We need a conveyor belt 3D printer: a filament machine that builds at a slant onto a moving belt, so small workshops can run batches or very long parts without clearing a bed. We're a start-up and want the first units with users soon. Plan on ten a year, with changes between them. It ships as a kit, so no rigid piece may be longer than 450 mm. Built up, it must fit on 900 x 600 mm of bench, stay under 450 mm high with the head at its highest, and weigh no more than 12 kg, because one person will lift it by whatever bar is on top.

Parts will be up to 130 mm wide and 140 mm high, any length, with up to 1 kg on the belt. Long ones need support for at least 150 mm past the belt's end. It takes 1.75 mm filament, with the nozzle up to 250 °C and the bed at 60 °C. It should print at 50 mm/s or better in every direction of the layer. Runs last for days in a normal heated room. Users must be able to change a worn belt without taking the frame apart. It plugs into a 230 V socket through a standard C14 inlet, draws about 320 W, and reads jobs from a card or over USB. Everything on the mains side has to be earthed or out of reach of fingers.

We have the usual small hardware workshop: printers of several kinds, saws, a lathe, a mill, a drill press and a soldering bench. Outside we can get castings, mouldings, sheet metal, extrusions, springs, gears, rubber parts, circuit boards, plating, painting and anodising, plus the normal catalogue parts.

---

**What the brief turns into**

The work is 130 x 140 mm and endless, and weighs 10 N. In use the portal must hold the nozzle about 0.1 mm off the belt. The hardest handling case is a lift by the top bar, about 93 N at my estimated 9.5 kg. Ten machines a year, each perhaps altered, rule out parts that need their own tooling.

**1. Lean the portal at 45°**

The slope axis has 221 mm of stroke, so 45° gives 221 x sin 45° = 156 mm of height. At 35° to the belt it would give 127 mm, too little. A steeper portal fails at the nozzle. The heater's silicone sock has a corner 7.5 mm back along the nozzle and 5.1 mm below the tip's lower edge. At 45° that corner clears the edge by (7.5 − 5.1) x 0.707 = 1.7 mm. At 60° to the belt it would lie 0.7 mm below it.

**2. A base that lies on the bench and fits the carton**

- The rails total 586 mm a side, so one bar breaks the 450 mm limit. Each side is 290 mm of 40 x 40 aluminium profile, then two printed PETG lengths of 148 mm.
- Aluminium at the front would be stiffer. I print it so that the outfeed can change between units. The rails rest on the bench and cannot sag.
- Belt pull is 40 N a rail, 49 mm above its middle, or 2 N m. It closes the butt joint at the top and pulls on the lower splice with about 40 N x 29 / 30 = 39 N. Only the friction of M3 screws holds that, so their grip has to be tested as the PETG creeps.
- The printed slots have 3.2 mm lips over their nuts.

**3. Prop the portal**

Free-standing uprights would put about 7 N m on two printed brackets with the beam at the top, and creep there would move the nozzle. Two struts act about 350 mm from the uprights' feet, so each carries 7 / 0.35 / 2 = 10 N. A lift by the top bar pulls each with 39 N at most. They are 20 x 20 PLA, in halves that print on end, with screwed splices on all four faces.

**4. A belt that opens, round a bed that stands still**

- The bed's carrier passes through the belt's loop, so a seamless belt could only be changed by stripping the bed. I use 150 mm polyester cloth, butted on top of the bed and faced with 0.06 mm polyester tape. A worn belt is cut off and a new one made up in place.
- The bed is 3 mm aluminium, 235 mm square. Its screws stand at y = ±85, outside the belt's edges at ±75.
- The bed stands 0.8 mm above the drive roller and the rear roller lies lower still, so tension holds the belt down on both bed edges. A 30 mm radius leads it up.
- Four springs press with about 29 N each (16.3 N/mm x 1.8 mm), against some 25 N of bed, belt pull and work. The bed stays seated, yet gives if the nozzle strikes it.
- A levelling wheel moves the bed 0.7 mm a turn, or 0.06 mm a notch.

**5. Drive the belt with force to spare**

The 60 mm NEMA 17 holds 0.65 N m. I count on half, doubled by 20:40 teeth: 0.65 N m / 14.5 mm = 45 N. Work and belt pressing on the bed need about 20 N x 0.3 = 6 N. With 40 N a run and rubber friction of 0.7, the roller passes 80 x (9 − 1)/(9 + 1) = 64 N before it slips. Jack screws of 0.5 mm pitch tension the belt and square the rear roller. Both belt rollers are crowned by 0.15 mm on the radius to keep the belt central.

The motor leaves a gap of 56 mm before the first outfeed roller. Small parts would drop through it, and parts up to about 170 mm long could tip in and jam. Three fixed plates of 3 mm aluminium bridge it and the 21 mm gaps between the outfeed rollers, down to slits of less than 2 mm. They lie 0.5 mm below the rollers' tops, on printed legs from the rails' inner sides. Two screws free the first one for a belt change.

**6. Keep the head light, and both layer axes quick**

- A 40 mm feed motor weighs 278 g and would nearly double the 0.3 kg head. It rides on the beam's near end and pushes filament through a PTFE tube. The top bar must stay free for lifting, so the reel turns on a bought stand beside the machine, at most 110 mm wide.
- Slope: beam and head weigh 1.7 kg, so they need 12 N up the slope, plus 5 N to accelerate at 3 m/s². The screw gives 0.13 N m x 2π / 8 mm x 0.5 = 51 N. At 60 mm/s its 8 mm lead turns at 450 rpm; a 2 mm lead would need 1,800.
- Cross: 0.13 N m / 6.37 mm = 20 N, against 1 N to accelerate the head and some wheel friction. It is rated at 180 mm/s.
- One screw at the near end saves a second motor or a link. The far end follows on its wheels, three acetal V-wheels at each end with one on an eccentric.

**7. Hold heat where it belongs**

At 250 °C PTFE is at its limit, and overheated it gives off harmful fumes. So the tube ends in the heat sink, on top of an all-metal stainless throat with a 2 mm bore. A neck of 4.75 mm, wide enough for the tube, would now lead heat upward through 14.6 mm² of steel. The throat is necked to 3.1 mm between block and sink, which leaves 4.4 mm². Two stainless screws take the nozzle's tightening torque instead. They add about 10 mm² of steel from block to sink, so the sink's temperature has to be measured with the nozzle at 250 °C. The cartridge is switched by two transistors in series, either of which cuts it off, and the bed mat has a thermal fuse.

**8. Mains behind, electronics below**

The bought 24 V, 15 A supply sits behind the far upright, its case earthed. A flame-retardant cover holds the fused inlet, with a partition between mains and 24 V. The inlet's switch is too far back for an emergency, so the kit has a bought stop switch in the mains lead: a closed 230 V box with a red button, fixed to the bench within reach of the belt. It cuts everything, and stays off until it is switched on again. The control box fits between the rails under the belt. The supply, heater, motor and switch leads cross the frame beside its far rail and have a service loop, so the box can be lowered out while connected.

**How the pieces are made**

- **Profiles:** stock aluminium, sawn, drilled and tapped where needed, and anodised.
- **Prints:** PLA for most of the structure, PETG for many warm or steadily loaded pieces, ASA at the conveyor motor, ABS V0 round the mains. Most are laid so that their layers follow the load or their slots need no support.
- **Sheet:** DC01 steel, laser-cut, bent where needed and painted, except for the bare aluminium bed and outfeed plates and a small blackened strip. Threads, eccentric seats and clinch holes are masked.
- **Turned:** axles, throat, eccentrics, spacers and V-wheels. The belt rollers are printed, reamed for their axles and skimmed true.
- **Milled:** edges of the bed and outfeed plates, heat sink and heater block.
- **Bought:** motors, bearings, toothed belts, pulleys, lead screw, nozzle, heaters, fans, switches, supply, display, stop switch and reel stand.

**Order of assembly**

1. Bolt the side rails to the cross member; splice on the front rails, with strut feet and lower struts.
2. Fit bed supports, carrier, springs and bed.
3. Fit the rollers in their blocks, slipping the closed drive loop over the drive roller first, and fit the conveyor motor. Make up and tension the belt, then add the outfeed plates' legs, the outfeed rollers and, from above, the plates.
4. Bolt on the uprights with slope drive and supply.
5. Build the beam and head aside and slide them onto the uprights.
6. Close with the top bar and upper struts, then add the display.
7. Wire the control box on the bench, shut it and lift it in from below. Level the bed.

**Check against the brief**

| Target | Verdict |
|---|---|
| Rigid pieces under 450 mm | Met: 400 mm uprights |
| Bench 900 x 600 mm | Machine met: about 770 x 472, with the lead loop behind. The reel's stand and the stop switch aren't in the model yet; they must keep to 110 beside it, 582 in all |
| Height under 450 mm | Met: about 380 with the beam at its top |
| 12 kg | 9.5 kg estimated; to be weighed, and the lift by the top bar to be tested |
| Work 130 x 140 mm | Met: 150 x 156 |
| 1 kg on the belt | Drive force met; bed sag to be tested |
| Support 150 mm past the belt | Length met: last roller's axis 170 mm beyond the belt's end. The rollers' tops lie 1 mm below the belt on the bed; if a long part tips and lifts at the nozzle, they must be raised |
| 50 mm/s in every direction | Drives give 60 up the slope and 180 across; print quality to be tested |
| 250 °C nozzle, 60 °C bed | Heaters chosen for it, and no PTFE below the heat sink; open until long runs are tested |
| Belt change | Met: frame stays together |
| Runs of several days | Not shown: creep, belt tracking and jamming to be tested for that long |
| 320 W | Heaters take 260 W; total to be measured |
| Mains safety | Case earthed, terminals covered; to be tested |
| Card and USB, C14 inlet, 1.75 mm filament | Met |
| Ten a year | No dedicated tooling; not costed, and delivery of the first units still to be worked out |

**Weak spots**

- In an all-metal throat filament can soften above the neck and stick; long runs must show that it doesn't jam. The belt's tape stands only 200 °C, so a hot nozzle must not rest on it. The controller must be set to lift it 5 mm whenever it heats up or waits, but can't if the power fails or the stop switch is pressed.
- PLA bearing blocks sit about 10 mm from a 60 °C bed; creep needs a long test, and the blocks must be ASA if they move.
- The far end of the beam may lag the screw; if measuring shows it, that end needs a screw too. The beam may sink when power goes off, and put the hot nozzle on the belt. The model has no brake: before release the slope axis needs one, or a spring that carries its 12 N.
- Nothing drives a short part once it is off the belt, so whether the next one pushes it across the plates and rollers has to be tested.
- Guarding is missed: but for one over the cross motor's pulley, the model has no covers on the moving axes or the conveyor's drive loop. Before release the machine needs them wherever fingers can be drawn in or touch the 250 °C nozzle. Their shapes have to be worked out so that they clear the beam and head over their whole travel and still let the belt be changed. How hard the slope axis pinches a hand must be measured and limited.

design.py (build123d, millimetres) builds the pieces and their assembly, and ends with product, the parts list, where each made piece names the folder of its shop programs. Its other words: bodies: what moves as one, the first standing still; joins: how the copies of a body hold; joints: a tree, each at 0 in the pose drawn; stops: copies that meet at the end of a range; couples: gears, screws, belts and cables; followers: pushed along until they touch; springs: their two ends; cables: drawn only; order: each copy with the way it comes from, and how far; show: about six seconds of the product at work; carries: the load of its use; yearly: how many are made in a year; spec: the ratings, loads, sizes and flows of such a product; drives: what moves each axis; tools: tool points with their payload. Part 1 of 4:

FILE: design.py
import math
from contextlib import contextmanager

from build123d import *


# Frames. World: x toward the outfeed from the middle of the bed, y away from the conveyor motor, z up.
# Portal, beam and head: x (u) square to the uprights toward the belt, y across, z (w) up the uprights.

# Clearance holes; screw heads: diameter, height, key
CLEAR = {2: 2.4, 3: 3.4, 4: 4.5, 5: 5.5}
CAP = {2: (3.8, 2, 1.5), 3: (5.5, 3, 2.5), 4: (7, 4, 3), 5: (8.5, 5, 4)}  # ISO 4762
BUTTON = {3: (5.7, 1.65, 2), 4: (7.6, 2.2, 2.5), 5: (9.5, 2.75, 3)}  # ISO 7380
SUNK = {3: (6.72, 1.86, 2), 4: (8.96, 2.48, 2.5)}  # ISO 10642
INSERT = {3: 4, 4: 6, 6: 6}  # heat-set inserts: length; the hole is 1 over the thread
NUT = {2: (4, 1.6), 3: (5.5, 2.4), 4: (7, 3.2), 5: (8, 4.7)}  # across flats, height
WASHER = {3: (7, 3.2, 0.5), 4: (9, 4.3, 0.8), 5: (10, 5.3, 1)}  # ISO 7089: outside, bore, thickness
EDGE_BREAK = 0.3  # on the cut edges that a hand meets, at the top bar's ends and round the bed

# V-slot profile, 20 mm grid, slot 6
GRID = 20
SLOT_MOUTH, SLOT_NECK, SLOT_ROOM, SLOT_FLOOR = 9.2, 6.2, 11, 5.7
SLOT_VEE, LIP, SLOT_KNEE, SLOT_DEPTH = 1.5, 1.8, 3.45, 6.1
CORE_D, HOLLOW_D, CORNER = 4.2, 14, 0.5
CORE_TAP, HEAD_ROOM = 15, 9  # M5 in the cores; counterbore for a cap head
THICK_LIP, THICK_ROOM, THICK_KNEE, THICK_DEPTH = 3.2, 10.6, 5.4, 7.5  # the printed rails' slots that take nuts
GROOVE_KNEE, GROOVE_DEPTH = 3, 5.3  # their other slots are plain grooves
STRUT_LIP = 2.4  # inside the printed struts' slots, so that each lip ends two beads wide
INSERT_ROOM = 1.5  # a hole goes on past its heat-set insert

# Base
RAIL, RAIL_L, RAIL_X = 40, 290, -237
PRINTED_X = RAIL_X + RAIL_L  # from here on the rails are printed
TRACK = 145  # middle of each rail and upright from the middle of the belt
INNER, OUTER = TRACK - RAIL / 2, TRACK + RAIL / 2
SLOT_IN, SLOT_OUT = TRACK - GRID / 2, TRACK + GRID / 2
CROSS_X = RAIL_X + RAIL_L / 2
PRINTED_L = 148
SPLICE_L, SPLICE_T, SPLICE_PITCH, SPLICE_PAD = 50, 4, 41, 9  # a strut's slots are filled round each insert
SPLICE_X = (58, 210)
JOINT_X, JOINT_L, JOINT_T, JOINT_PITCH = 55, 50, 3, 42
SKIRT_T = 3
FOOT_T = 4  # under the head of each M3 that holds a printed piece to a slot nut

# Portal
TILT = 45
HEEL_X, HEEL_Z = -262, 32  # middle of the uprights' lower ends
UPRIGHT_L, TOP_L = 400, 330
TILT_L, TILT_SEAT, TILT_WALL = 55, 12, 10
SIN, COS = math.sin(math.radians(TILT)), math.cos(math.radians(TILT))
PORTAL = Pos(HEEL_X, 0, HEEL_Z) * Rot(0, TILT, 0)

# Struts: the rear face runs through the top bar's lowest corner
LEAN = 14
STRUT_UP, STRUT_DOWN, STRUT_HEAD_T = 125, 146, 7
STRUT = PORTAL * Pos(GRID / 2, 0, UPRIGHT_L) * Rot(0, -TILT - LEAN, 0) * Pos(GRID / 2, 0, -STRUT_UP)
SOCKET_X0, SOCKET_X1, SOCKET_FLANGE, SOCKET_H, SOCKET_PLAY = 80.5, 123, 7.5, 15, 0.3
SOCKET_SCREWS = ((84.5, SLOT_OUT), (119, SLOT_IN))
SOCKET_PIN = 4.5  # cross screw above the strut's end

# Conveyor
BED, BED_T, BED_Z, BED_PITCH, BED_CORNER = 235, 3.04, 84, 170, 1.5
BED_EDGE, RAMP_R, RAMP_L = 1.5, 30, 8.5  # the belt climbs a long radius onto the bed, and leaves over a short one
ROLLER_D, ROLLER_L, ROLLER_TEETH, TEETH_L = 29, 243, 40, 11
LAGGING_T, CROWN, CROWN_FLAT = 0.3, 0.15, 50  # the drive roller's rubber coat
BODY_R = ROLLER_D / 2 - LAGGING_T  # of both belt rollers, bare
BED_PROUD = 0.8  # over the drive and outfeed rollers, so that the belt is drawn down on the bed
DRIVE_X, DRIVE_Z = 139, BED_Z - BED_PROUD - ROLLER_D / 2
REAR_X, REAR_Z = -141, 63
AXLE_D, AXLE_L, AXLE_BODY, AXLE_SCREW = 8, 286, 9.525, 60
ROLLER_BORE, ROLLER_SEAT, ROLLER_RELIEF = AXLE_BODY + 0.025, 70, 10  # reamed from each end
BELT_W, BACKING_T, FACING_T = 150, 0.14, 0.06  # polyester cloth under polyester tape
BELT_T = BACKING_T + FACING_T
BLOCK_W, BLOCK_BACK, BLOCK_FACE, BLOCK_TOE, BLOCK_CROWN, BLOCK_PITCH, BLOCK_BLEND = 27, -12.5, -3.5, 6, 13.5, 15, 7
BLOCK_SEAT, JOURNAL, STUB_D = 21.96, 7.99, 7.97  # a 608 bearing is tight in its block and slides onto its axle, up to the shoulder
AXLE_SHOULDER = SLOT_IN + BLOCK_BACK
JACK_Y, JACK_Z, JACK_GAP, JACK_DEPTH = (BLOCK_BACK + BLOCK_FACE) / 2, 7.5, 6, 7.5  # a screw draws each rear block back
JACK_L, JACK_W, JACK_H, JACK_WALL, JACK_FOOT_SCREW = 22, 24, 12, 5, -12
JACK_X = REAR_X - BLOCK_W / 2 - JACK_GAP
OUTFEED_X, OUTFEED_PITCH, OUTFEED_COUNT = 224, 50, 3
GAP_EDGE, GAP_W, GAP_BEVEL, GAP_SCREW_Y, GAP_LEG_X = 12, 148, 1, 66, 170  # fixed plates bridge the gaps; their edges lie 12 from the rollers' axes
GAP_Z = DRIVE_Z + ROLLER_D / 2 - 0.5 - BED_T  # their undersides: their tops lie 0.5 below the rollers'
LEG_W, LEG_FOOT, LEG_SCREW = 10, 26, 9
COLLAR_D, COLLAR_FROM, COLLAR_TO, STUB_TO, TUBE_WALL = 32, 76, 121, 137, 2.4
TUBE_TOOTHED, TUBE_PLAIN, PIN_BACK = 104, 114, 5.5  # the tube's ends in the two caps
PIN_D, PIN_L, PIN_SUNK = 3, 10, 0.8  # slotted spring pins
CARRIER_Z, CARRIER_ARM, CARRIER_RIM, SUPPORT_W, SUPPORT_H = 63, 26, 11, 58, 12
SUPPORT_SCREWS = ((21, -SLOT_IN), (-21, -SLOT_OUT))
CARRIER_SCREWS, SUPPORT_NOSE = ((-22, 90), (22, 90)), 85
RELIEF_X, RELIEF_H, RELIEF_SCREWS = 107, 12, ((108, -85), (115.5, -85))
RELIEF_TIP, RELIEF_W, RELIEF_SADDLE, RELIEF_TIES = -52, 14, 7.5, (3.4, 8.4)
HEATER_W, HEATER_T = 220, 1
LEVEL_D, LEVEL_T = 40, 6
BED_SPRING = dict(outer=8, wire=1.2, coils=4, fitted=BED_Z - 2 * BED_T - NUT[4][1] - CARRIER_Z, free=13.5)

# Toothed belts, GT2, 6 wide
PITCH, GT_W, GT_BACK, GT_LAND, GT_DEPTH = 2, 6, 0.38, 0.25, 0.75
PULLEY_TEETH, PULLEY_D, PULLEY_HUB, PULLEY_FACE, PULLEY_L = 20, 16, 7, 7, 16
PULLEY_MID = PULLEY_HUB + 1 + PULLEY_FACE / 2
LOOP_TEETH, LOOP_C = 80, 49.59  # the centres at which the loop is tight

# Stepper motors, NEMA 17
NEMA, NEMA_PITCH, NEMA_PILOT, SHAFT_D, SHAFT_L = 42.3, 31, 22, 5, 24
SHORT, MEDIUM, LONG = 34, 40, 60
NEMA_HOLES = [(a * NEMA_PITCH / 2, b * NEMA_PITCH / 2) for a in (-1, 1) for b in (-1, 1)]
MOTOR_Y, MOTOR_Z, MOUNT_T = -134, 65.3, 3
MOTOR_X = DRIVE_X + math.sqrt(LOOP_C**2 - (DRIVE_Z - MOTOR_Z) ** 2)
MOUNT_SCREW_X = -28
SADDLE_PLAY, TONGUE_PLAY = 0.5, 0.35  # the mount lies on the rail's top and outer side; its inner skirt and its tongues stand clear
LOOP_Y = MOTOR_Y + SHAFT_L - PULLEY_L + PULLEY_MID

# Wheels
WHEEL_D, WHEEL_W, WHEEL_FLAT, WHEEL_RIB, WHEEL_RIB_D, WHEEL_SEAT = 24, 10.2, 5.2, 1, 14, 15.94
WHEEL_OFF = 10  # a wheel's axle from the face that it runs in
WHEEL_HALF, SPACER_L, SPACER_D, BOLT_HOLE = 5.5, 8.5, 7.94, 5.2
ECCENTRIC, ECCENTRIC_AF, ECCENTRIC_D, ECCENTRIC_SPIGOT, ECCENTRIC_HOLE = 0.5, 9.525, 7.5, 2.4, 7.6
ECCENTRIC_BORE, ECCENTRIC_COLLAR = 5.1, 1
PLATE_T, CARRIAGE_T, THIN_T, K_FACTOR = 2.66, 3.04, 1.21, 0.38
PLATE_IN = WHEEL_HALF + SPACER_L
PLATE_OUT = PLATE_IN + PLATE_T
DECK = PLATE_IN + CARRIAGE_T  # the carriage's top

# Slope axis
BEAM_W = 141
BEAM = PORTAL * Pos(0, 0, BEAM_W)
BEAM_U, BEAM_Y0, BEAM_L = PLATE_OUT + GRID / 2, -170, 345
BEAM_FRONT = BEAM_U + GRID / 2
OUTER_WHEELS = [(OUTER + WHEEL_OFF, 34), (OUTER + WHEEL_OFF, -52)]
INNER_WHEEL = (INNER - WHEEL_OFF, -26)
PLATE_TOP, PLATE_BOTTOM, PLATE_EDGE = 42, -60, 121
BEAM_SCREWS = (131, 153)
SCREW_U, SCREW_D, SCREW_LEAD, SCREW_FROM, SCREW_L = -31.2, 8, 8, 63, 355
SLOPE_MOTOR_W, SLOPE_MOUNT_T, SLOPE_MOUNT_H = 38, 9.5, 12.4
COUPLING_D, COUPLING_L, COUPLING_W = 20, 25, 50
NUT_FLANGE, NUT_T, NUT_BARREL, NUT_L, NUT_PITCH = 22, 3.5, 10.2, 15, 16

# Cross axis
CROSS_MOTOR_Y, IDLER_Y, IDLER_W, IDLER_SCREWS = -192, 187, 9, (149, 163)
COVER_H, COVER_WALL = 35.4, 9
NOZZLE_Y = -54
HEAD = BEAM * Pos(0, NOZZLE_Y, 0)
TAIL, CARRIAGE_U0, CARRIAGE_U1, CARRIAGE_Y0, CARRIAGE_Y1 = 11, 17.5, 57, -37, 42
FRONT_WHEELS = [(BEAM_FRONT + WHEEL_OFF, s * 15.5) for s in (-1, 1)]
REAR_WHEEL = (PLATE_OUT - WHEEL_OFF, 0)
ANCHOR_T, ANCHOR_TOP, ANCHOR_U, ANCHOR_U1, ANCHOR_IN = 8.7, 22, (22, 41), 46, 4.7
NEAR_ANCHOR_Y, FAR_ANCHOR_Y = CARRIAGE_Y0 - 0.3, CARRIAGE_Y1 + 0.3
DECK_SCREW_Y = (NEAR_ANCHOR_Y + ANCHOR_IN, FAR_ANCHOR_Y - ANCHOR_IN)
ANCHOR_SCREWS = [(u, y) for u in ANCHOR_U for y in DECK_SCREW_Y]
CROSS_STROKE = PLATE_EDGE - TAIL  # to each side of the belt's middle

# Home switches, 13 x 6
SWITCH_T, SWITCH_PITCH, SWITCH_PRESSED, HOLDER_T, HOLDER_POCKET = 5.8, 6.5, 6, 4.8, 2.2
CROSS_SWITCH_Y = -CROSS_STROKE + NEAR_ANCHOR_Y - ANCHOR_T - SWITCH_PRESSED  # at the beam's end, for the whole stroke
CROSS_HOLDER_SCREWS, SLOPE_HOLDER_SCREWS = (-150.6, -142.6), (42, 54)

# Hot end: z from the nozzle's tip up the filament, x up the slope
SINK_W, SINK_T, SINK_Z0, SINK_Z1, SINK_SPACER = 19.05, 12.7, 22, 51, 3
SINK_SCREW_Z, SINK_SCREW_Y, SINK_SET_Z = 47.5, 6.5, 25
FIN_FROM, FIN_PITCH, FIN_GAP, FIN_COUNT, FIN_ROOT = 29, 2.7, 1.587, 6, 5
HOT_W, HOT_X0, HOT_Z0, HOT_T, CARTRIDGE_X, CARTRIDGE_SET_Y = 19.05, -4.5, 8.5, 9.5, 8.5, 5
NOZZLE_TIP, NOZZLE_NECK, NOZZLE_AF = 0.8, 8, 6  # its hexagon stays clear of the block, so that it seals against the throat
THROAT_D, THROAT_Z0, THROAT_Z1, THROAT_NECK, FILAMENT_BORE, TUBE_BORE = 7, 13, 35, 3.1, 2, 4.2
THROAT_SHANK, THROAT_HOT, THROAT_COLD = THROAT_D - 0.04, HOT_Z0 + HOT_T + 0.5, SINK_Z0 - 0.5
STAY_SCREWS, STAY_TAP = [(-1.5, s * SINK_SCREW_Y) for s in (-1, 1)], 5.3  # two stainless screws from block to sink clock it and take the nozzle's torque
NOZZLE_U, NOZZLE_W = 85, DECK + SINK_SPACER + SINK_T / 2
HOT_END = HEAD * Pos(NOZZLE_U, 0, NOZZLE_W) * Rot(0, -90, 0)
SHROUD_U1, SHROUD_Y0, SHROUD_Y1, SHROUD_TOP = 60, -27, 21, 62
SHROUD_FOOT, SHROUD_SCREWS = ANCHOR_U1 + 1, [(52, y) for y in DECK_SCREW_Y]  # its feet stand clear of the belt anchors
FAN, FAN_T, FAN_PITCH = 40, 10, 32
FAN_AT = ((CARRIAGE_U0 + SHROUD_U1) / 2, (SHROUD_Y0 + SHROUD_Y1) / 2)
BLOWER_U, BLOWER_W, BLOWER_T, BLOWER_PITCH, DUCT_WALL = 38, 39.5, 9.8, 35, 1
BLOWER_SCREWS = [(BLOWER_U + BLOWER_PITCH / 2, BLOWER_W + s * BLOWER_PITCH / 2) for s in (-1, 1)]
DUCT_TIP, DUCT_LOW, OUTLET_U, OUTLET_W, OUTLET_GUIDE = 82.5, 27.3, 6.5, 10, 5  # the outlet, in the duct's lowest corner
TAPPED_W, TAPPED_T, TAPPED_END = 6, 2.28, 2.5  # takes the blower's screws inside the shroud

# The slope's ends: the lower edge of the nozzle's tip just above the belt (the levelling wheels set it), and the plates against the struts
NOZZLE_GAP = 0.1
HOME_W = (BED_Z + BELT_T + NOZZLE_GAP - HEEL_Z + NOZZLE_U * SIN) / COS - NOZZLE_W + NOZZLE_TIP / 2
TOP_W = UPRIGHT_L - (PLATE_OUT - GRID / 2) / math.tan(math.radians(TILT + LEAN)) - PLATE_TOP
SLOPE_SWITCH = (PLATE_IN - 2, HOME_W + PLATE_BOTTOM - SWITCH_PRESSED)

# Extruder: origin on the shelf, on the motor's axis
SHELF_W, SHELF_Y0, SHELF_Y1, SHELF_U = 43, -160, -90, -67
WEB_Y, WEB_NOTCH_W = -107, 30  # under the shelf the web is cut back for the filament tube
CLIP_L, CLIP_W, CLIP_D = 15, 12, 7
FEED_U, FEED_Y = -45, -112
FEEDER = BEAM * Pos(FEED_U, FEED_Y, SHELF_W)
FEED_BASE, FEED_WALL, FEED_WALL_Y, FILAMENT_X, FILAMENT_Z = 3.4, 13.4, 10.5, 6.25, 8.4
GEAR_D, PINCH_X, LEVER_T, LEVER_Y, FEED_SPRING_X, SPRING_SEAT = 11, 11.5, 9.6, -11, -13, 1.5  # empty, the lever stops at a gap of 1; filament of 1.75 lifts it
PIVOT, LEVER_OPEN, LEVER_STOP_X = (NEMA_PITCH / 2, -NEMA_PITCH / 2), 10, -17
FEED_SPRING = dict(outer=6.5, wire=0.9, coils=9, fitted=FEED_WALL_Y - LEVER_Y + 2 * SPRING_SEAT, free=29.5)

# Supply, behind the far upright
PSU_L, PSU_W, PSU_T, PSU_Y, PSU_W0, PSU_PITCH = 215, 115, 50, 130, 45, 150
PSU = PORTAL * Pos(-GRID / 2, PSU_Y, PSU_W0)
PSU_SCREWS = [PSU_L / 2 + s * PSU_PITCH / 2 for s in (-1, 1)]
HOOD_BELOW, HOOD_ABOVE, HOOD_WALL, HOOD_SCREWS = 38, 34, 2, ((12, 28), (38, 28))
INLET_AT, HOOD_OUTLET, HOOD_PARTITION = (-75, -19), (-35, 15), -46.5

# Strain relief bushing for the 24 V leads
GRIP_HOLE = 14  # panel hole, diameter
GRIP_FLATS = 12.6  # panel hole, across its two flats
GRIP_PANEL = 3  # thickest panel; the thinnest is 0.8
GRIP_HEAD = 17  # head, largest width
GRIP_HEAD_T = 7.2  # head stands out from the panel
GRIP_LENGTH = 18  # length in all
CORD_D = 8  # over the glue-lined shrink sleeve that binds them
GRIP_BITE = 1  # the ridges stand so far into the cord's straight way

# Control box and board
TRAY_L, TRAY_W, TRAY_H, TRAY_Z, TRAY_EAR = 122, 102, 37.4, 2, 10
WAY_X, WAY, POWER_WAY_X, POWER_WAY, WAY_R = 35, (22, 18), -25, (42, 30), 4  # cable ways in the far wall: wide, deep; leads go straight into the terminals
TRAY = Pos(CROSS_X + RAIL / 2 + TRAY_L / 2, -INNER + TRAY_W / 2, TRAY_Z)
BOARD_X0, BOARD_X1, BOARD_W, BOARD_T, BOARD_Z, PILLAR_L = -53, 59, 90, 1.6, 6, 30
BOARD_HOLES = [(x, y) for x in (-48, 53) for y in (-40, 40)]
LID_Z = BOARD_Z + BOARD_T + PILLAR_L
LID_FAN, USB_Y, CARD_Y = (8, -4), 8, -14
PLUG_Z, USB_WINDOW, CARD_WINDOW = BOARD_Z + BOARD_T + 2, (13, 9.5), (17, 9.5)  # they pass a Mini-B plug of 10.6 x 8.5, and a finger
SOCKETS = {"supply": (-12, 38.5), "nozzle": (-25, 38.5), "bed": (-38, 38.5), "head": (-48.5, -7), "bed probe": (-48.5, -24), "display": (33, 39), "box fan": (-13, 4),
           "slope switch": (-33, 4), "cross switch": (-23, 4), "slope": (-31, -40), "cross": (-12, -40), "conveyor": (7, -40), "feed": (26, -40)}
AXES, DRIVER_Y = ("slope", "cross", "conveyor", "feed"), -17  # each driver stands before its motor's socket, the conveyor's under the fan
DRIVER_W, DRIVER_L, DRIVER_ROWS, DRIVER_TOP, DRIVER_SINK = 15.2, 20.3, 12.7, 5.1, 9

# Card and USB sockets, on extension leads at the far rail's outer edge
PORTS_X, PORTS_L, PORTS_H, PORTS_WALL, PORT_Z = -65, 68, 18, 3, 11
PORT_FLANGE, PORT_PITCH, PORT_NOSE, PORT_L = (32, 12, 3), 24, (15, 7), 22
PORT_AT = {"Card": -PORTS_L / 4, "USB": PORTS_L / 4}

# Display
PANEL_L, PANEL_W, PANEL_T, PANEL_SLOPE, PANEL_Y, PANEL_TAB = 119, 92, 1.9, 20, OUTER + 1, 28
STAND_X0, STAND_X1, STAND_BEND_Z, STAND_SCREWS_Z, STAND_SCREW_X = 165, 193, 86, (53, 78), 173
PANEL = Pos(STAND_X1 - PANEL_T, PANEL_Y, STAND_BEND_Z) * Rot(0, PANEL_SLOPE, 0) * Pos(0, 0, PANEL_T)
SCREEN_AT, SCREEN, KNOB_AT, PANEL_POST = (-80.5, 46), (50, 77), (-35, 76), 8
PANEL_POSTS = [(x, y) for x in (-112, -24) for y in (6, 86)]

# Leads: braids, and where ties hold them
BED_BRAID_D, HEAD_BRAID_D, LOOM_D, SUPPLY_LEAD_D, BED_BRAID_Z = 8, 7, 8, 3.1, 7.2
HEAD_TIE_U, HEAD_BRAID_AT = 25.5, (6, NOZZLE_W + 5.8)  # beside the tube fitting
HARNESS_X, HARNESS_Y = CROSS_X - 13.5, 106  # all leads cross the cross member at its far end, well beside the belt
LANES = {"supply": 11.5, "loom": 3.5, "head": -4, "bed": -11.5}  # from the harness's middle
LANE_X, SERVICE_X, SERVICE_R, SERVICE_Z = -178, 20, 36, 19  # their way behind it, and their service loop before it
TERMINAL_Z, UPPER_Z = BOARD_Z + BOARD_T + 5.5, 30  # where thick and thin cores enter the control box
CORD_TIE_X, CORD_TIE_DROP = -215, 13  # on the far rail's inner side

PX, NX, PY, NY, PZ, NZ = (1, 0, 0), (-1, 0, 0), (0, 1, 0), (0, -1, 0), (0, 0, 1), (0, 0, -1)
CUT = Mode.SUBTRACT


# ---------------------------------------------------------------- features

def block(x0, x1, y0, y1, z0, z1, mode=Mode.ADD):
    with Locations(((x0 + x1) / 2, (y0 + y1) / 2, (z0 + z1) / 2)):
        Box(abs(x1 - x0), abs(y1 - y0), abs(z1 - z0), mode=mode)


def boss(d, start, way, length, mode=Mode.ADD):
    with Locations(Plane(start, z_dir=way)):
        Cylinder(d / 2, length, align=(Align.CENTER, Align.CENTER, Align.MIN), mode=mode)


def bore(d, start, way, length):
    boss(d, start, way, length, CUT)


def taper(d0, d1, start, way, length, mode=CUT):
    with Locations(Plane(start, z_dir=way)):
        Cone(d0 / 2, d1 / 2, length, align=(Align.CENTER, Align.CENTER, Align.MIN), mode=mode)


def countersink(size, start, way, length):
    """A clearance hole for an ISO 10642 screw."""
    bore(CLEAR[size], start, way, length)
    taper(SUNK[size][0], size, start, way, SUNK[size][1])


def outline(points, radius=0):
    """A flat outline; a corner is (x, y), rounded by radius, or (x, y, its own radius)."""
    with BuildSketch(mode=Mode.PRIVATE) as sketch:
        add(Face(Wire.make_polygon([p[:2] for p in points])))
        for p in points:
            if r := p[2] if len(p) > 2 else radius:
                fillet(sketch.vertices().sort_by_distance((p[0], p[1], 0))[0], r)
    return sketch.sketch


def prism(points, axis, start, end, radius=0, mode=Mode.ADD):
    """An outline in (y, z), (x, z) or (x, y), drawn out along axis "x", "y" or "z"."""
    plane, way = {"x": (Plane.YZ.offset(start), PX), "y": (Plane.XZ.offset(-start), PY), "z": (Plane.XY.offset(start), PZ)}[axis]
    extrude(plane * outline(points, radius), amount=end - start, dir=way, mode=mode)


def hexagon(flats, z0, z1, mode=Mode.ADD, at=(0, 0)):
    r = flats / math.sqrt(3)
    prism([(at[0] + r * math.cos(k * math.pi / 3), at[1] + r * math.sin(k * math.pi / 3)) for k in range(6)], "z", z0, z1, mode=mode)


def turned(points, mode=Mode.ADD):
    """A half section in (radius, z), turned about z."""
    revolve(Plane.XZ * outline(points), Axis.Z, mode=mode)


def polar(r, degrees):
    return r * math.cos(math.radians(degrees)), r * math.sin(math.radians(degrees))


def seen_from(frame, other, point):
    """A point of the other frame, in this frame's coordinates."""
    return (frame.inverse() * other * Pos(*point)).position


def bend_allowance(angle, t):
    """All sheet is bent at an inner radius of one thickness."""
    return math.radians(abs(angle)) * (t + K_FACTOR * t)


def folded(flat, t, bends):
    """Sheet of thickness t bent along each (from, to, angle), outermost first; what lies left of the line turns."""
    sheet = extrude(flat, amount=t, dir=PZ, mode=Mode.PRIVATE).solid()
    for a, b, angle in bends:
        a, b, strip = Vector(*a), Vector(*b), bend_allowance(angle, t)
        line = Plane(a, x_dir=b - a, z_dir=PZ)
        span, pivot = (b - a).length, 2 * t if angle > 0 else -t
        axis = Axis(line.from_local_coords((0, -strip / 2, pivot)), line.x_dir)
        bending = Solid.make_box(span + 0.2, strip, 3 * t, Plane(line.from_local_coords((-0.1, -strip / 2, -t)), x_dir=line.x_dir, z_dir=PZ))
        flange, rest = sorted(sheet.cut(bending).solids(), key=lambda side: side.distance_to(line.from_local_coords((span / 2, strip / 2, t / 2))))
        flange = flange.moved(Location(line.y_dir * -strip)).rotate(axis, angle)
        edge = Face(Wire.make_polygon([line.from_local_coords((x, -strip / 2, z)) for x, z in ((0, 0), (span, 0), (span, t), (0, t))]))
        knee = Solid.revolve(edge, abs(angle), axis if angle > 0 else Axis(axis.position, -line.x_dir))
        sheet = rest.fuse(knee, flange).clean().solid()
    return sheet


# ---------------------------------------------------------------- profiles and frame

def slot(*side):
    """A slot's outline as (along the face, depth), from one side of it below the V-shaped mouth."""
    side = [(SLOT_MOUTH / 2, 0), (SLOT_NECK / 2, SLOT_VEE), *side]
    return [(-a, d) for a, d in side] + side[::-1]


SLOT = slot((SLOT_NECK / 2, LIP), (SLOT_ROOM / 2, LIP), (SLOT_ROOM / 2, SLOT_KNEE), (SLOT_FLOOR / 2, SLOT_DEPTH))
THICK_SLOT = slot((SLOT_NECK / 2, THICK_LIP), (THICK_ROOM / 2, THICK_LIP), (THICK_ROOM / 2, THICK_KNEE), (THICK_ROOM / 2 + THICK_KNEE - THICK_DEPTH, THICK_DEPTH))
STRUT_SLOT = slot((SLOT_NECK / 2, STRUT_LIP), (SLOT_ROOM / 2, STRUT_LIP), (SLOT_ROOM / 2, SLOT_KNEE), (SLOT_FLOOR / 2, SLOT_DEPTH))
GROOVE = slot((SLOT_NECK / 2, GROOVE_KNEE), (SLOT_NECK / 2 + GROOVE_KNEE - GROOVE_DEPTH, GROOVE_DEPTH))


def cells(nx, ny):
    return [((i - (nx - 1) / 2) * GRID, (j - (ny - 1) / 2) * GRID) for i in range(nx) for j in range(ny)]


def profile_section(nx, ny, hollow=True, slots=None):
    """V-slot profile of nx by ny cells; slots are listed anticlockwise from the underside."""
    rim, slots = [], iter(slots or [SLOT] * 2 * (nx + ny))
    for side, (count, reach) in enumerate(((nx, ny), (ny, nx)) * 2):
        half, face = count * GRID / 2, reach * GRID / 2
        run = [(CORNER - half, 0), *[(c + a, d) for c, _ in cells(count, 1) for a, d in next(slots)], (half - CORNER, 0)]
        rim += [tuple(Vector(a, d - face).rotate(Axis.Z, 90 * side))[:2] for a, d in run]
    web = [(2.7, GRID / 2 - LIP), (2.7, 6.25), (SLOT_DEPTH, SLOT_FLOOR / 2)]
    web += [(a, -b) for a, b in web[::-1]]
    web += [(-a, -b) for a, b in web]
    with BuildSketch(mode=Mode.PRIVATE) as section:
        add(outline(rim))
        if hollow:
            with Locations(*cells(nx, ny)):
                Circle(CORE_D / 2, mode=CUT)
            for x, _ in cells(nx, 1) if ny > 1 else ():
                add(outline([(x + b, a) for a, b in web]), mode=CUT)
            for _, y in cells(1, ny) if nx > 1 else ():
                add(outline([(a, y + b) for a, b in web]), mode=CUT)
            if nx > 1 and ny > 1:
                Circle(HOLLOW_D / 2, mode=CUT)
                Rectangle(5.4, RAIL - 2 * LIP - 1, mode=CUT)
                Rectangle(RAIL - 2 * LIP - 1, 5.4, mode=CUT)
    return section.sketch


# Each profile: cells, length, tapped ends, and screw holes that enter at +x as (y, z, thread, counterbore)
PROFILES = {
    "side rail": (2, 2, RAIL_L, (0,), [(-s * GRID / 2, RAIL_L / 2 + s * GRID / 2, 5, HEAD_ROOM) for s in (-1, 1)]),
    "cross member": (2, 2, 2 * INNER, (0, 1), []),
    "near upright": (1, 2, UPRIGHT_L, (0, 1), []),
    "far upright": (1, 2, UPRIGHT_L, (0, 1), [(GRID / 2, PSU_W0 + w, 4, WASHER[4][0] + 0.5) for w in PSU_SCREWS]),
    "top bar": (1, 1, TOP_L, (), [(0, TOP_L / 2 + s * y, 5, HEAD_ROOM * (y == SLOT_IN)) for s in (-1, 1) for y in (SLOT_IN, SLOT_OUT)]),
    "beam": (1, 1, BEAM_L, (), []),
}


def profile(kind):
    nx, ny, length, tapped, holes = PROFILES[kind]
    with BuildPart() as bar:
        extrude(profile_section(nx, ny), amount=length, dir=PZ)
        for end in tapped:
            for x, y in cells(nx, ny):
                bore(5, (x, y, end * length), NZ if end else PZ, CORE_TAP)
        for y, z, size, head in holes:
            bore(CLEAR[size], (nx * GRID / 2, y, z), NX, nx * GRID)
            if head:
                bore(head, (nx * GRID / 2, y, z), NX, (nx - 1) * GRID + SLOT_DEPTH)  # down to the last cell's core
    return bar.part


def make_side_rail():
    return profile("side rail")


def make_cross_member():
    return profile("cross member")


def make_near_upright():
    return profile("near upright")


def make_far_upright():
    return profile("far upright")


def make_top_bar():
    return profile("top bar")


def make_beam():
    return profile("beam")


def make_printed_rail():
    """Its top, at +y, and its sides' lower slots take nuts."""
    slots = (GROOVE, GROOVE, THICK_SLOT, GROOVE, THICK_SLOT, THICK_SLOT, GROOVE, THICK_SLOT)
    with BuildPart() as rail:
        extrude(profile_section(2, 2, hollow=False, slots=slots), amount=PRINTED_L, dir=PZ)
    return rail.part


def slot_rib(x0, x1):
    """Under z = 0, in the mouth of a slot that runs along x."""
    rib = SLOT_NECK / 2 - 0.2
    prism([(-rib - SLOT_VEE, 0), (-rib, -SLOT_VEE), (rib, -SLOT_VEE), (rib + SLOT_VEE, 0)], "x", x0, x1)


def make_splice_plate():
    """Lies on z = 0 along x, with a rib in the slot."""
    with BuildPart() as plate:
        block(-SPLICE_L / 2, SPLICE_L / 2, -GRID / 2, GRID / 2, 0, SPLICE_T)
        chamfer(plate.edges().filter_by(Axis.X).group_by(Axis.Z)[-1], 0.6)
        reach = (SPLICE_PITCH - SPLICE_PAD) / 2 - 0.5
        slot_rib(-reach, reach)
        for s in (-1, 1):
            countersink(3, (s * SPLICE_PITCH / 2, 0, SPLICE_T), NZ, SPLICE_T)
    return plate.part


JOINT_SCREWS = [(a * JOINT_PITCH / 2, b * GRID / 2) for a in (-1, 1) for b in (-1, 1)]


def make_joint_plate():
    """Lies on a rail's top, with a slit skirt down its outer side at -y."""
    side, low = -RAIL / 2, 1 - GRID
    with BuildPart() as plate:
        prism([(RAIL / 2, 0), (RAIL / 2, JOINT_T), (side - SKIRT_T, JOINT_T), (side - SKIRT_T, low), (side, low), (side, 0)], "x", -JOINT_L / 2, JOINT_L / 2)
        block(-0.5, 0.5, side - SKIRT_T, side, low, -2, CUT)
        for x, y in JOINT_SCREWS:
            bore(CLEAR[3], (x, y, 0), PZ, JOINT_T)
    return plate.part


def make_tilt_bracket():
    """Butts on a rail's rear end at x = 0, and seats an upright in its notch."""
    heel = Vector(HEEL_X - RAIL_X, 0, HEEL_Z)
    toe = heel + Vector(COS, 0, -SIN) * (GRID / 2)
    rise, down = RAIL - toe.Z, (-SIN, 0, -COS)
    with BuildPart() as bracket:
        prism([(-TILT_L, 0), (0, 0), (0, RAIL), (toe.X + rise * SIN / COS, RAIL), (toe.X, toe.Z), (toe.X - rise * COS / SIN, RAIL), (-TILT_L, RAIL)], "y", -RAIL / 2, RAIL / 2)
        boss(HOLLOW_D - 0.3, (0, 0, RAIL / 2), PX, 4)  # pilot in the rail's hollow
        taper(HOLLOW_D - 0.3, HOLLOW_D - 2.3, (4, 0, RAIL / 2), PX, 1, Mode.ADD)
        for y in (-GRID / 2, GRID / 2):
            bore(CLEAR[5], (0, y, GRID / 2), NX, TILT_WALL)
            bore(WASHER[5][0] + 0.5, (-TILT_WALL, y, GRID / 2), NX, TILT_L)
            bore(CLEAR[5], heel + Vector(0, y, 0), down, TILT_SEAT)
            bore(WASHER[5][0] + 0.5, heel + Vector(0, y, 0) + Vector(down) * TILT_SEAT, down, TILT_L)
    return bracket.part


STRUT_FACES = (PX, PY, NX, NY)


def strut_section():
    return profile_section(1, 1, hollow=False, slots=[STRUT_SLOT] * len(STRUT_FACES))


def insert_hole(start, way, size=3):
    bore(size + 1, start, way, INSERT[size] + INSERT_ROOM)


def splice_pads(z):
    """Under the splice plates' ends a strut is solid, with an insert in each face"""
    core = GRID / 2 - CORNER
    block(-GRID / 2, GRID / 2, -core, core, z - SPLICE_PAD / 2, z + SPLICE_PAD / 2)
    block(-core, core, -GRID / 2, GRID / 2, z - SPLICE_PAD / 2, z + SPLICE_PAD / 2)
    for face in map(Vector, STRUT_FACES):
        insert_hole(face * GRID / 2 + Vector(0, 0, z), -face)


def make_lower_strut():
    """Its foot is solid on the side at +y, with an insert for the socket's screw"""
    half, core = GRID / 2, GRID / 2 - CORNER
    with BuildPart() as strut:
        extrude(strut_section(), amount=STRUT_DOWN, dir=NZ)
        block(-core, core, GRID / 2 - SLOT_DEPTH, half, -STRUT_DOWN, 2 * SOCKET_PIN - STRUT_DOWN)
        with BuildPart(mode=Mode.INTERSECT) as blank:
            block(-half, half, -half, half, -STRUT_DOWN, 0)
            chamfer(blank.edges().group_by(Axis.Z)[0], 0.6)  # lead-in for the socket
        insert_hole((0, half, SOCKET_PIN - STRUT_DOWN), NY)
        splice_pads(-SPLICE_PITCH / 2)
    return strut.part


def make_upper_strut():
    """From the splice at z = 0 up to a head that hooks over the top bar."""
    at = lambda u, w: seen_from(STRUT, PORTAL, (u, 0, UPRIGHT_L + w))
    half, seat, neck = GRID / 2, GRID + STRUT_HEAD_T, STRUT_UP - 14
    head = [at(half, 0), at(half, GRID), at(-half, GRID), at(-10.8, GRID + 1.5), at(-2.5, seat + 3.5), at(4.5, seat), at(23.5, seat)]
    up = at(0, 1) - at(0, 0)
    with BuildPart() as strut:
        prism([(half, neck), (-half, neck), *[(p.X, p.Z) for p in head]], "y", -half, half)
        for s in (-1, 1):
            prism([(-SLOT_MOUTH / 2, s * half), (-SLOT_NECK / 2, s * (half - LIP)), (SLOT_NECK / 2, s * (half - LIP)), (SLOT_MOUTH / 2, s * half)], "z", neck, neck + 60, mode=CUT)
        extrude(strut_section(), amount=neck, dir=PZ)
        splice_pads(SPLICE_PITCH / 2)
        bore(CLEAR[5], at(0, GRID - 1), up, seat)
        bore(HEAD_ROOM + 0.5, at(0, seat), up, 10)
    return strut.part


SOCKET_AT = Pos(SOCKET_X0, 0, RAIL)
SOCKET_END = seen_from(SOCKET_AT, STRUT, (0, 0, -STRUT_DOWN))
SOCKET_CROSS = seen_from(SOCKET_AT, STRUT, (0, 0, SOCKET_PIN - STRUT_DOWN))


def make_near_strut_foot():
    """Stands on the rail's top, y = 0 over its middle; a cross screw draws the strut against the socket's inner wall."""
    wide, side, length = GRID + SOCKET_PLAY, -RAIL / 2, SOCKET_X1 - SOCKET_X0
    with BuildPart() as foot:
        block(0, length, side, RAIL / 2, 0, FOOT_T)
        block(SOCKET_FLANGE, length - SOCKET_FLANGE, side, RAIL / 2, 0, SOCKET_H)
        block(SOCKET_FLANGE, length - SOCKET_FLANGE, side - SKIRT_T, side, -14, SOCKET_H)
        with Locations(Pos(SOCKET_END.X, -wide / 2, SOCKET_END.Z) * Rot(0, -LEAN, 0)):
            Box(wide, wide, 30, align=(Align.CENTER, Align.CENTER, Align.MIN), mode=CUT)
        bore(CLEAR[3], (SOCKET_CROSS.X, RAIL / 2, SOCKET_CROSS.Z), NY, GRID + 1)
        for x, y in SOCKET_SCREWS:
            bore(CLEAR[3], (x - SOCKET_X0, TRACK - y, 0), PZ, FOOT_T)
    return foot.part


def make_far_strut_foot():
    return mirror(make_near_strut_foot(), Plane.XZ)


# ---------------------------------------------------------------- conveyor and outfeed

def pitch_radius(teeth):
    return teeth * PITCH / (2 * math.pi)


def gt2_teeth(teeth, z0, z1):
    """A GT2 toothed rim about z, with a groove on +x."""
    tip, step = pitch_radius(teeth) - GT_LAND, 360 / teeth
    flanks = [(tip, -0.72), (tip - GT_DEPTH, -0.35), (tip - GT_DEPTH, 0.35), (tip, 0.72)]
    prism([polar(r, k * step + math.degrees(a / tip)) for k in range(teeth) for r, a in flanks], "z", z0, z1)


def bearing_block(height, jack=0):
    """Stands over the rail's inner slot, toe at +y; the seat takes a 608 bearing from behind. jack: the side, along x, that takes a jack screw."""
    top = height + BLOCK_CROWN
    with BuildPart() as stand:
        prism([(BLOCK_BACK, 0), (BLOCK_TOE, 0), (BLOCK_TOE, FOOT_T), (BLOCK_FACE, FOOT_T, BLOCK_BLEND), (BLOCK_FACE, top), (BLOCK_BACK, top)], "x", -BLOCK_W / 2, BLOCK_W / 2)
        bore(BLOCK_SEAT, (0, BLOCK_BACK, height), PY, 7)
        taper(BLOCK_SEAT + 0.8, BLOCK_SEAT, (0, BLOCK_BACK, height), PY, 0.4)
        bore(15, (0, BLOCK_BACK, height), PY, 7.4)
        bore(AXLE_D + 1, (0, BLOCK_BACK, height), PY, BLOCK_FACE - BLOCK_BACK)
        for s in (-1, 1):
            bore(CLEAR[3], (s * BLOCK_PITCH / 2, 0, 0), PZ, FOOT_T)
            bore(6.2, (s * BLOCK_PITCH / 2, 0, FOOT_T), PZ, BLOCK_BLEND)
        if jack:
            bore(4, (jack * BLOCK_W / 2, JACK_Y, JACK_Z), (-jack, 0, 0), JACK_DEPTH)  # for an insert, and the screw's tip beyond it
    return stand.part


def make_bearing_block():
    return bearing_block(DRIVE_Z - RAIL)


def make_rear_block():
    return bearing_block(REAR_Z - RAIL, jack=1)


def make_far_rear_block():
    return mirror(make_rear_block(), Plane.YZ)


def make_jack_block():
    """Stands over the rail's inner slot, its wall toward the rear block at +x; a hole on each side suits either rail"""
    with BuildPart() as jack:
        prism([(0, 0), (0, JACK_H, 1), (-JACK_WALL, JACK_H, 1), (-JACK_WALL, FOOT_T), (-JACK_L, FOOT_T, 1), (-JACK_L, 0)], "y", -JACK_W / 2, JACK_W / 2)
        slot_rib(JACK_FOOT_SCREW + SPLICE_PAD / 2, 0)
        slot_rib(-JACK_L, JACK_FOOT_SCREW - SPLICE_PAD / 2)
        bore(CLEAR[3], (JACK_FOOT_SCREW, 0, 0), PZ, FOOT_T)
        for s in (-1, 1):
            bore(CLEAR[3], (0, s * JACK_Y, JACK_Z), NX, JACK_WALL)
    return jack.part


ROLLER_INSERT = BODY_R - 0.7
ROLLER_FACE = [(BODY_R - CROWN, 0.5 - ROLLER_L / 2), (BODY_R - CROWN, -BELT_W / 2), (BODY_R, -CROWN_FLAT / 2), (BODY_R, CROWN_FLAT / 2),
               (BODY_R - CROWN, BELT_W / 2), (BODY_R - CROWN, ROLLER_L / 2 - TEETH_L)]  # radius, z


def make_belt_roller():
    """The drive pulley is printed on its +z end."""
    half = ROLLER_L / 2
    relief = [(ROLLER_RELIEF / 2, half - ROLLER_SEAT - 1), (ROLLER_BORE / 2, half - ROLLER_SEAT), (ROLLER_BORE / 2, half - 0.5), (ROLLER_BORE / 2 + 0.5, half), (0, half)]
    with BuildPart() as roller:
        turned([(0, -half), (BODY_R - CROWN - 0.5, -half), *ROLLER_FACE, (0, half - TEETH_L)])
        gt2_teeth(ROLLER_TEETH, half - TEETH_L, half)
        turned([(r, -z) for r, z in relief[::-1]] + relief, CUT)
        for s in (-1, 1):
            bore(4.2, (0, 0, s * AXLE_SCREW), PX, ROLLER_D / 2)  # M4 set screws in inserts, under the belt
            bore(5, (ROLLER_INSERT - INSERT[4], 0, s * AXLE_SCREW), PX, ROLLER_D / 2)
    return roller.part


def make_roller_lagging():
    with BuildPart() as lagging:
        turned([(r + LAGGING_T, z) for r, z in ROLLER_FACE] + [(r + 0.02, z) for r, z in ROLLER_FACE[::-1]])
    return lagging.part


def make_axle():
    r, half = JOURNAL / 2, AXLE_L / 2
    with BuildPart() as axle:
        end = [(AXLE_BODY / 2, AXLE_SHOULDER), (r, AXLE_SHOULDER), (r, half - 0.6), (r - 0.6, half), (0, half)]  # journal for a 608 bearing
        turned([(a, -z) for a, z in end[::-1]] + end)
    return axle.part


def make_outfeed_tube():
    with BuildPart() as tube:
        boss(ROLLER_D, (0, 0, -TUBE_PLAIN), PZ, TUBE_PLAIN + TUBE_TOOTHED)
        bore(ROLLER_D - 2 * TUBE_WALL, (0, 0, -TUBE_PLAIN), PZ, TUBE_PLAIN + TUBE_TOOTHED)
        for z in (TUBE_TOOTHED - PIN_BACK, PIN_BACK - TUBE_PLAIN):
            bore(PIN_D, (0, 0, z), PX, ROLLER_D)
    return tube.part


def outfeed_cap(tube_end, collar_end):
    """z from the roller's middle: a beaded collar round the tube, and a stub axle."""
    r, inside = COLLAR_D / 2, ROLLER_D / 2 + 0.1
    with BuildPart() as cap:
        turned([(0, tube_end + 5), (inside - 5.1, tube_end + 5), (inside, tube_end - 0.1), (inside, COLLAR_FROM + 0.5), (inside + 0.5, COLLAR_FROM),
                (r + 0.8, COLLAR_FROM), (r + 0.8, COLLAR_FROM + 1.4), (r, COLLAR_FROM + 2.2), (r, collar_end - 2.2), (r + 0.8, collar_end - 1.4), (r + 0.8, collar_end),
                (5.5, collar_end), (5.5, AXLE_SHOULDER), (STUB_D / 2, AXLE_SHOULDER), (STUB_D / 2, STUB_TO - 0.6), (STUB_D / 2 - 0.6, STUB_TO), (0, STUB_TO)])
        if collar_end < COLLAR_TO:
            gt2_teeth(ROLLER_TEETH, collar_end, COLLAR_TO)
        bore(PIN_D, (0, 0, tube_end - PIN_BACK), PX, r + 1)
        taper(PIN_D, PIN_D + 2, (r - PIN_SUNK, 0, tube_end - PIN_BACK), PX, 1)
    return cap.part


def make_toothed_cap():
    return outfeed_cap(TUBE_TOOTHED, COLLAR_TO - TEETH_L)


def make_plain_cap():
    return outfeed_cap(TUBE_PLAIN, COLLAR_TO)


def outfeed_plate(x0, x1):
    """Lies on its legs at x = 0; its edges are bevelled, so that no part catches on them."""
    with BuildPart() as bridge:
        prism([(x0, 0), (x1, 0), (x1, BED_T - GAP_BEVEL), (x1 - GAP_BEVEL, BED_T), (x0 + GAP_BEVEL, BED_T), (x0, BED_T - GAP_BEVEL)], "y", -GAP_W / 2, GAP_W / 2)
        for s in (-1, 1):
            countersink(3, (0, s * GAP_SCREW_Y, BED_T), NZ, BED_T)
    return bridge.part


def make_first_outfeed_plate():
    return outfeed_plate(DRIVE_X + GAP_EDGE - GAP_LEG_X, OUTFEED_X - GAP_EDGE - GAP_LEG_X)


def make_outfeed_plate():
    return outfeed_plate(GAP_EDGE - OUTFEED_PITCH / 2, OUTFEED_PITCH / 2 - GAP_EDGE)


def make_plate_leg():
    """Reaches in from a rail's inner side at y = 0, below the rollers, and rises between them."""
    reach, half = INNER - GAP_SCREW_Y, LEG_W / 2
    with BuildPart() as leg:
        block(-LEG_FOOT / 2, LEG_FOOT / 2, 0, FOOT_T, 1, GRID - 1)
        block(-half, half, 0, reach + 6, 1, GRID - 1)
        block(-half, half, reach - 6, reach + 6, 1, GAP_Z)
        for s in (-1, 1):
            bore(CLEAR[3], (s * LEG_SCREW, 0, GRID / 2), PY, FOOT_T)
        insert_hole((0, reach, GAP_Z), NZ)
    return leg.part


# The print belt lies on these circles (x, z, radius), in the way it runs: the bed's ramp and front edge, the drive roller, the rear roller
BELT_PATH = [(RAMP_L - BED / 2, BED_Z - RAMP_R, RAMP_R), (BED / 2 - BED_EDGE, BED_Z - BED_EDGE, BED_EDGE), (DRIVE_X, DRIVE_Z, ROLLER_D / 2), (REAR_X, REAR_Z, BODY_R)]


def tangent_angles(circles):
    """For each straight run of a clockwise band, the direction in which it lies from the circles' middles."""
    runs = zip(circles, circles[1:] + circles[:1])
    return [math.degrees(math.atan2(b[1] - a[1], b[0] - a[0]) + math.acos((a[2] - b[2]) / math.dist(a[:2], b[:2]))) for a, b in runs]


def band(circles, out):
    """The outline that lies so far outside a band round the circles."""
    angles, edges = tangent_angles(circles), []
    on = lambda c, a: Vector(c[0], c[1]) + Vector(polar(c[2] + out, a))
    for k, circle in enumerate(circles):
        come, go = angles[k - 1], angles[k]
        edges.append(Edge.make_three_point_arc(on(circle, come), on(circle, come - (come - go) % 360 / 2), on(circle, go)))
        edges.append(Edge.make_line(on(circle, go), on(circles[(k + 1) % len(circles)], go)))
    return Wire(edges)


def belt_ply(inside, outside):
    with BuildPart() as ply:
        extrude(Plane.XZ * Face(band(BELT_PATH, outside), [band(BELT_PATH, inside)]), amount=BELT_W / 2, both=True)
    return ply.part


def make_print_belt():
    """A strip of cloth, threaded round the rollers; its ends butt on top of the bed."""
    return belt_ply(0, BACKING_T)


def make_belt_facing():
    """One turn of tape, which bridges the cloth's butt; its own ends butt half a lap further on, so that the belt has no step."""
    return belt_ply(BACKING_T, BELT_T)

def make_motor_mount():
    """Origin on the rail's top under the motor's face."""
    half, axis, outer, inner = NEMA / 2 + 0.5, MOTOR_Z - RAIL, -OUTER - MOTOR_Y, -INNER - MOTOR_Y + SADDLE_PLAY
    back, top, tongue = MOUNT_SCREW_X - 5, MOTOR_Z - RAIL + NEMA / 2 + 1.5, SLOT_NECK / 2 - TONGUE_PLAY
    with BuildPart() as mount:
        block(back, half, outer, inner, 0, FOOT_T)
        for face, out, play in ((outer, -1, 0), (inner, 1, SADDLE_PLAY)):
            block(back, half, face, face + out * SKIRT_T, 1 - GRID, FOOT_T)
            block(back, half, face, face - out * (play + GROOVE_KNEE - TONGUE_PLAY), -GRID / 2 - tongue, tongue - GRID / 2)
        prism([(-half, 0), (half, 0), (half, top, 2), (-half, top, 2)], "y", 0, MOUNT_T)
        for s in (-1, 1):
            prism([(MOUNT_T, FOOT_T), (inner + SKIRT_T, FOOT_T), (MOUNT_T, top - 8)], "x", s * half, s * (half - 2.8))
        bore(NEMA_PILOT + 0.3, (0, 0, axis), PY, MOUNT_T)
        for x, z in NEMA_HOLES:
            bore(CLEAR[3], (x, 0, axis + z), PY, MOUNT_T)
        for y in (SLOT_IN, SLOT_OUT):
            bore(CLEAR[3], (MOUNT_SCREW_X, -y - MOTOR_Y, 0), PZ, FOOT_T)
    return mount.part


# ---------------------------------------------------------------- bed

BED_SCREWS = [(a * BED_PITCH / 2, b * BED_PITCH / 2) for a in (-1, 1) for b in (-1, 1)]


def holes(d, places):
    with Locations(*places):
        Circle(d / 2, mode=CUT)


def bed_flat():
    with BuildSketch(mode=Mode.PRIVATE) as flat:
        RectangleRounded(BED, BED, BED_CORNER)
    return flat.sketch


def make_bed():
    corner = RAMP_L - BED / 2 - RAMP_R  # of the square that the ramp's radius rounds
    with BuildPart() as bed:
        extrude(bed_flat(), amount=BED_T)
        prism([(corner, -2 * RAMP_R), (BED / 2, -2 * RAMP_R), (BED / 2, BED_T, BED_EDGE), (corner, BED_T, RAMP_R)], "y", -BED, BED, mode=Mode.INTERSECT)
        for x, y in BED_SCREWS:
            countersink(4, (x, y, BED_T), NZ, BED_T)
    return bed.part


def carrier_flat():
    """A steel H that passes through the belt's loop."""
    y1 = end = BED_PITCH / 2 + CARRIER_RIM
    y0, waist, ear = y1 - CARRIER_ARM, 25, RELIEF_X + 14
    with BuildSketch(mode=Mode.PRIVATE) as flat:
        add(outline([(-end, -y1), (ear, -y1), (ear, -y0), (waist + 20, -y0), (waist, 20 - y0), (waist, y0 - 20), (waist + 20, y0), (end, y0), (end, y1), (-end, y1),
                     (-end, y0), (-waist - 20, y0), (-waist, y0 - 20), (-waist, 20 - y0), (-waist - 20, -y0), (-end, -y0)], 4))
        holes(CLEAR[4], BED_SCREWS)
        holes(CLEAR[3], [(x, s * y) for x, y in CARRIER_SCREWS for s in (-1, 1)])
    return flat.sketch


def make_bed_carrier():
    with BuildPart() as carrier:
        extrude(carrier_flat(), amount=BED_T, dir=PZ)
        for x, y in RELIEF_SCREWS:
            bore(3, (x, y, 0), PZ, BED_T)
    return carrier.part


def make_bed_support():
    """Sits on the near rail's top, y = 0 over its middle, and reaches in under the carrier."""
    side, reach, top = -RAIL / 2, TRACK - SUPPORT_NOSE, CARRIER_Z - RAIL
    under = [(RAIL / 2, 2), (reach - 19, 2), (reach - 7, 14.5), (reach, 14.5)]  # over the control box, then stepped up beside the belt
    with BuildPart() as support:
        prism([(side, -16), (side, 0), (RAIL / 2, 0), *under, (reach, top), (reach - 25, top), (RAIL / 2 - 3, SUPPORT_H),
               (side - SKIRT_T, SUPPORT_H, 1.5), (side - SKIRT_T, -16)], "x", -SUPPORT_W / 2, SUPPORT_W / 2)
        for x, y in SUPPORT_SCREWS:
            bore(CLEAR[3], (x, y + TRACK, 0), PZ, FOOT_T)
            bore(6.2, (x, y + TRACK, FOOT_T), PZ, SUPPORT_H)
        for x, y in CARRIER_SCREWS:
            bore(4, (x, TRACK - y, top), NZ, 7)  # heat-set inserts
    return support.part


def make_levelling_wheel():
    with BuildPart() as wheel:
        boss(LEVEL_D, (0, 0, 0), NZ, LEVEL_T)
        with PolarLocations(LEVEL_D / 2 + 2, 12):
            Cylinder(4, 2 * LEVEL_T, mode=CUT)
        bore(CLEAR[4], (0, 0, 0), NZ, LEVEL_T)
        hexagon(NUT[4][0] - 0.04, -LEVEL_T, -2, CUT)
    return wheel.part


def coil(spring):
    with BuildPart() as tube:
        boss(spring["outer"], (0, 0, 0), PZ, spring["fitted"])
        bore(spring["outer"] - 2 * spring["wire"], (0, 0, 0), PZ, spring["fitted"])
    return tube.part


def make_bed_spring():
    return coil(BED_SPRING)


def make_strain_relief():
    """A flared tray on the carrier's arm; the bed's leads are tied into its throat at -y."""
    root, edge, throat, tip, high, half = 6, -29, -41, RELIEF_TIP, RELIEF_H, RELIEF_W / 2
    with BuildPart() as relief:
        prism([(-14, root), (14, root), (14, edge), (half, throat), (half, tip), (-half, tip), (-half, throat), (-14, edge)], "z", 0, high)
        prism([(-12, root), (12, root), (12, edge + 0.5), (5, throat + 0.5), (5, tip), (-5, tip), (-5, throat + 0.5), (-12, edge + 0.5)], "z", 3, high, mode=CUT)
        block(-half, half, tip + 1.6, throat, RELIEF_SADDLE, high, CUT)  # for two cable ties
        for x, _ in RELIEF_SCREWS:
            bore(CLEAR[3], (x - RELIEF_X, 0, 0), PZ, 3)
    return relief.part


# ---------------------------------------------------------------- gantry; flat plates are drawn in (y, w)

def make_v_wheel():
    r, half, flat, rib, seat = WHEEL_D / 2, WHEEL_W / 2, WHEEL_FLAT / 2, WHEEL_RIB / 2, WHEEL_SEAT / 2
    side = [(WHEEL_RIB_D / 2, rib), (seat, rib), (seat, half - 0.3), (seat + 0.3, half), (r - half + flat, half), (r, flat)]  # tight on 625 bearings
    with BuildPart() as wheel:
        turned(side + [(a, -z) for a, z in side[::-1]])
    return wheel.part


def make_ring(outside, inside, length):
    with BuildPart() as ring:
        boss(outside, (0, 0, 0), PZ, length)
        bore(inside, (0, 0, 0), PZ, length)
    return ring.part


def make_wheel_spacer():
    return make_ring(SPACER_D, BOLT_HOLE, SPACER_L)


def make_rail_sleeve():
    """Leads a side rail's screw force past the outer cell and the hollow"""
    return make_ring(SPACER_D, BOLT_HOLE, GRID)


def make_idler_spacer():
    return make_ring(SPACER_D, BOLT_HOLE, (GRID - IDLER_W) / 2)


def make_eccentric():
    """The spigot turns in the plate below z = 0; the bolt runs at +x of its axis."""
    with BuildPart() as spacer:
        hexagon(ECCENTRIC_AF, 0, SPACER_L - ECCENTRIC_COLLAR)
        boss(ECCENTRIC_D, (0, 0, -ECCENTRIC_SPIGOT), PZ, SPACER_L + ECCENTRIC_SPIGOT)
        bore(ECCENTRIC_BORE, (ECCENTRIC, 0, -ECCENTRIC_SPIGOT), PZ, SPACER_L + ECCENTRIC_SPIGOT)
    return spacer.part


def wheel_holes(side):
    holes(BOLT_HOLE, [(side * y, w) for y, w in OUTER_WHEELS])
    holes(ECCENTRIC_HOLE, [(side * INNER_WHEEL[0], INNER_WHEEL[1] - ECCENTRIC)])


PLATE_Y = OUTER_WHEELS[0][0] + 9
PLATE_FOOT = [(PLATE_Y, PLATE_BOTTOM), (OUTER - 3, PLATE_BOTTOM), (140, -36), (-WEB_Y, -36)]


def end_plate_flat(side, wing):
    inner = [(-WEB_Y, -18), (PLATE_EDGE, -12), (PLATE_EDGE, 20, 2), (148, 20), (156, PLATE_TOP), (PLATE_Y, PLATE_TOP)]
    with BuildSketch(mode=Mode.PRIVATE) as flat:
        add(outline([(side * p[0], *p[1:]) for p in PLATE_FOOT + inner + wing], 3))
        wheel_holes(side)
        holes(CLEAR[4], [(side * y, 0) for y in BEAM_SCREWS])
    return flat.sketch


def near_plate_flat():
    edge, half = 1 + NEMA / 2 - CROSS_MOTOR_Y, NEMA / 2 + 1
    with BuildSketch(mode=Mode.PRIVATE) as flat:
        add(end_plate_flat(-1, [(PLATE_Y, half), (edge, half), (edge, -half), (PLATE_Y, -half)]))
        holes(NEMA_PILOT + 0.3, [(CROSS_MOTOR_Y, 0)])
        holes(CLEAR[3], [(CROSS_MOTOR_Y + y, w) for y, w in NEMA_HOLES])
    return flat.sketch


def far_plate_flat():
    return end_plate_flat(1, [(PLATE_Y, 24), (PLATE_Y - 8, 14), (PLATE_Y - 8, -14), (PLATE_Y, -40)])


def plate(flat, t=PLATE_T):
    with BuildPart() as sheet:
        extrude(flat, amount=t, dir=PZ)
    return sheet.part


def make_near_plate():
    return plate(near_plate_flat())


def make_far_plate():
    return plate(far_plate_flat())


SHELF_KNEE = SHELF_W - 2 * PLATE_T
SHELF_LINE = SHELF_KNEE + bend_allowance(90, PLATE_T) / 2
SHELF_BENDS = [((SHELF_Y0, SHELF_LINE), (SHELF_Y1, SHELF_LINE), -90)]
NUT_SCREWS = [SCREW_U + s * NUT_PITCH / 2 for s in (-1, 1)]
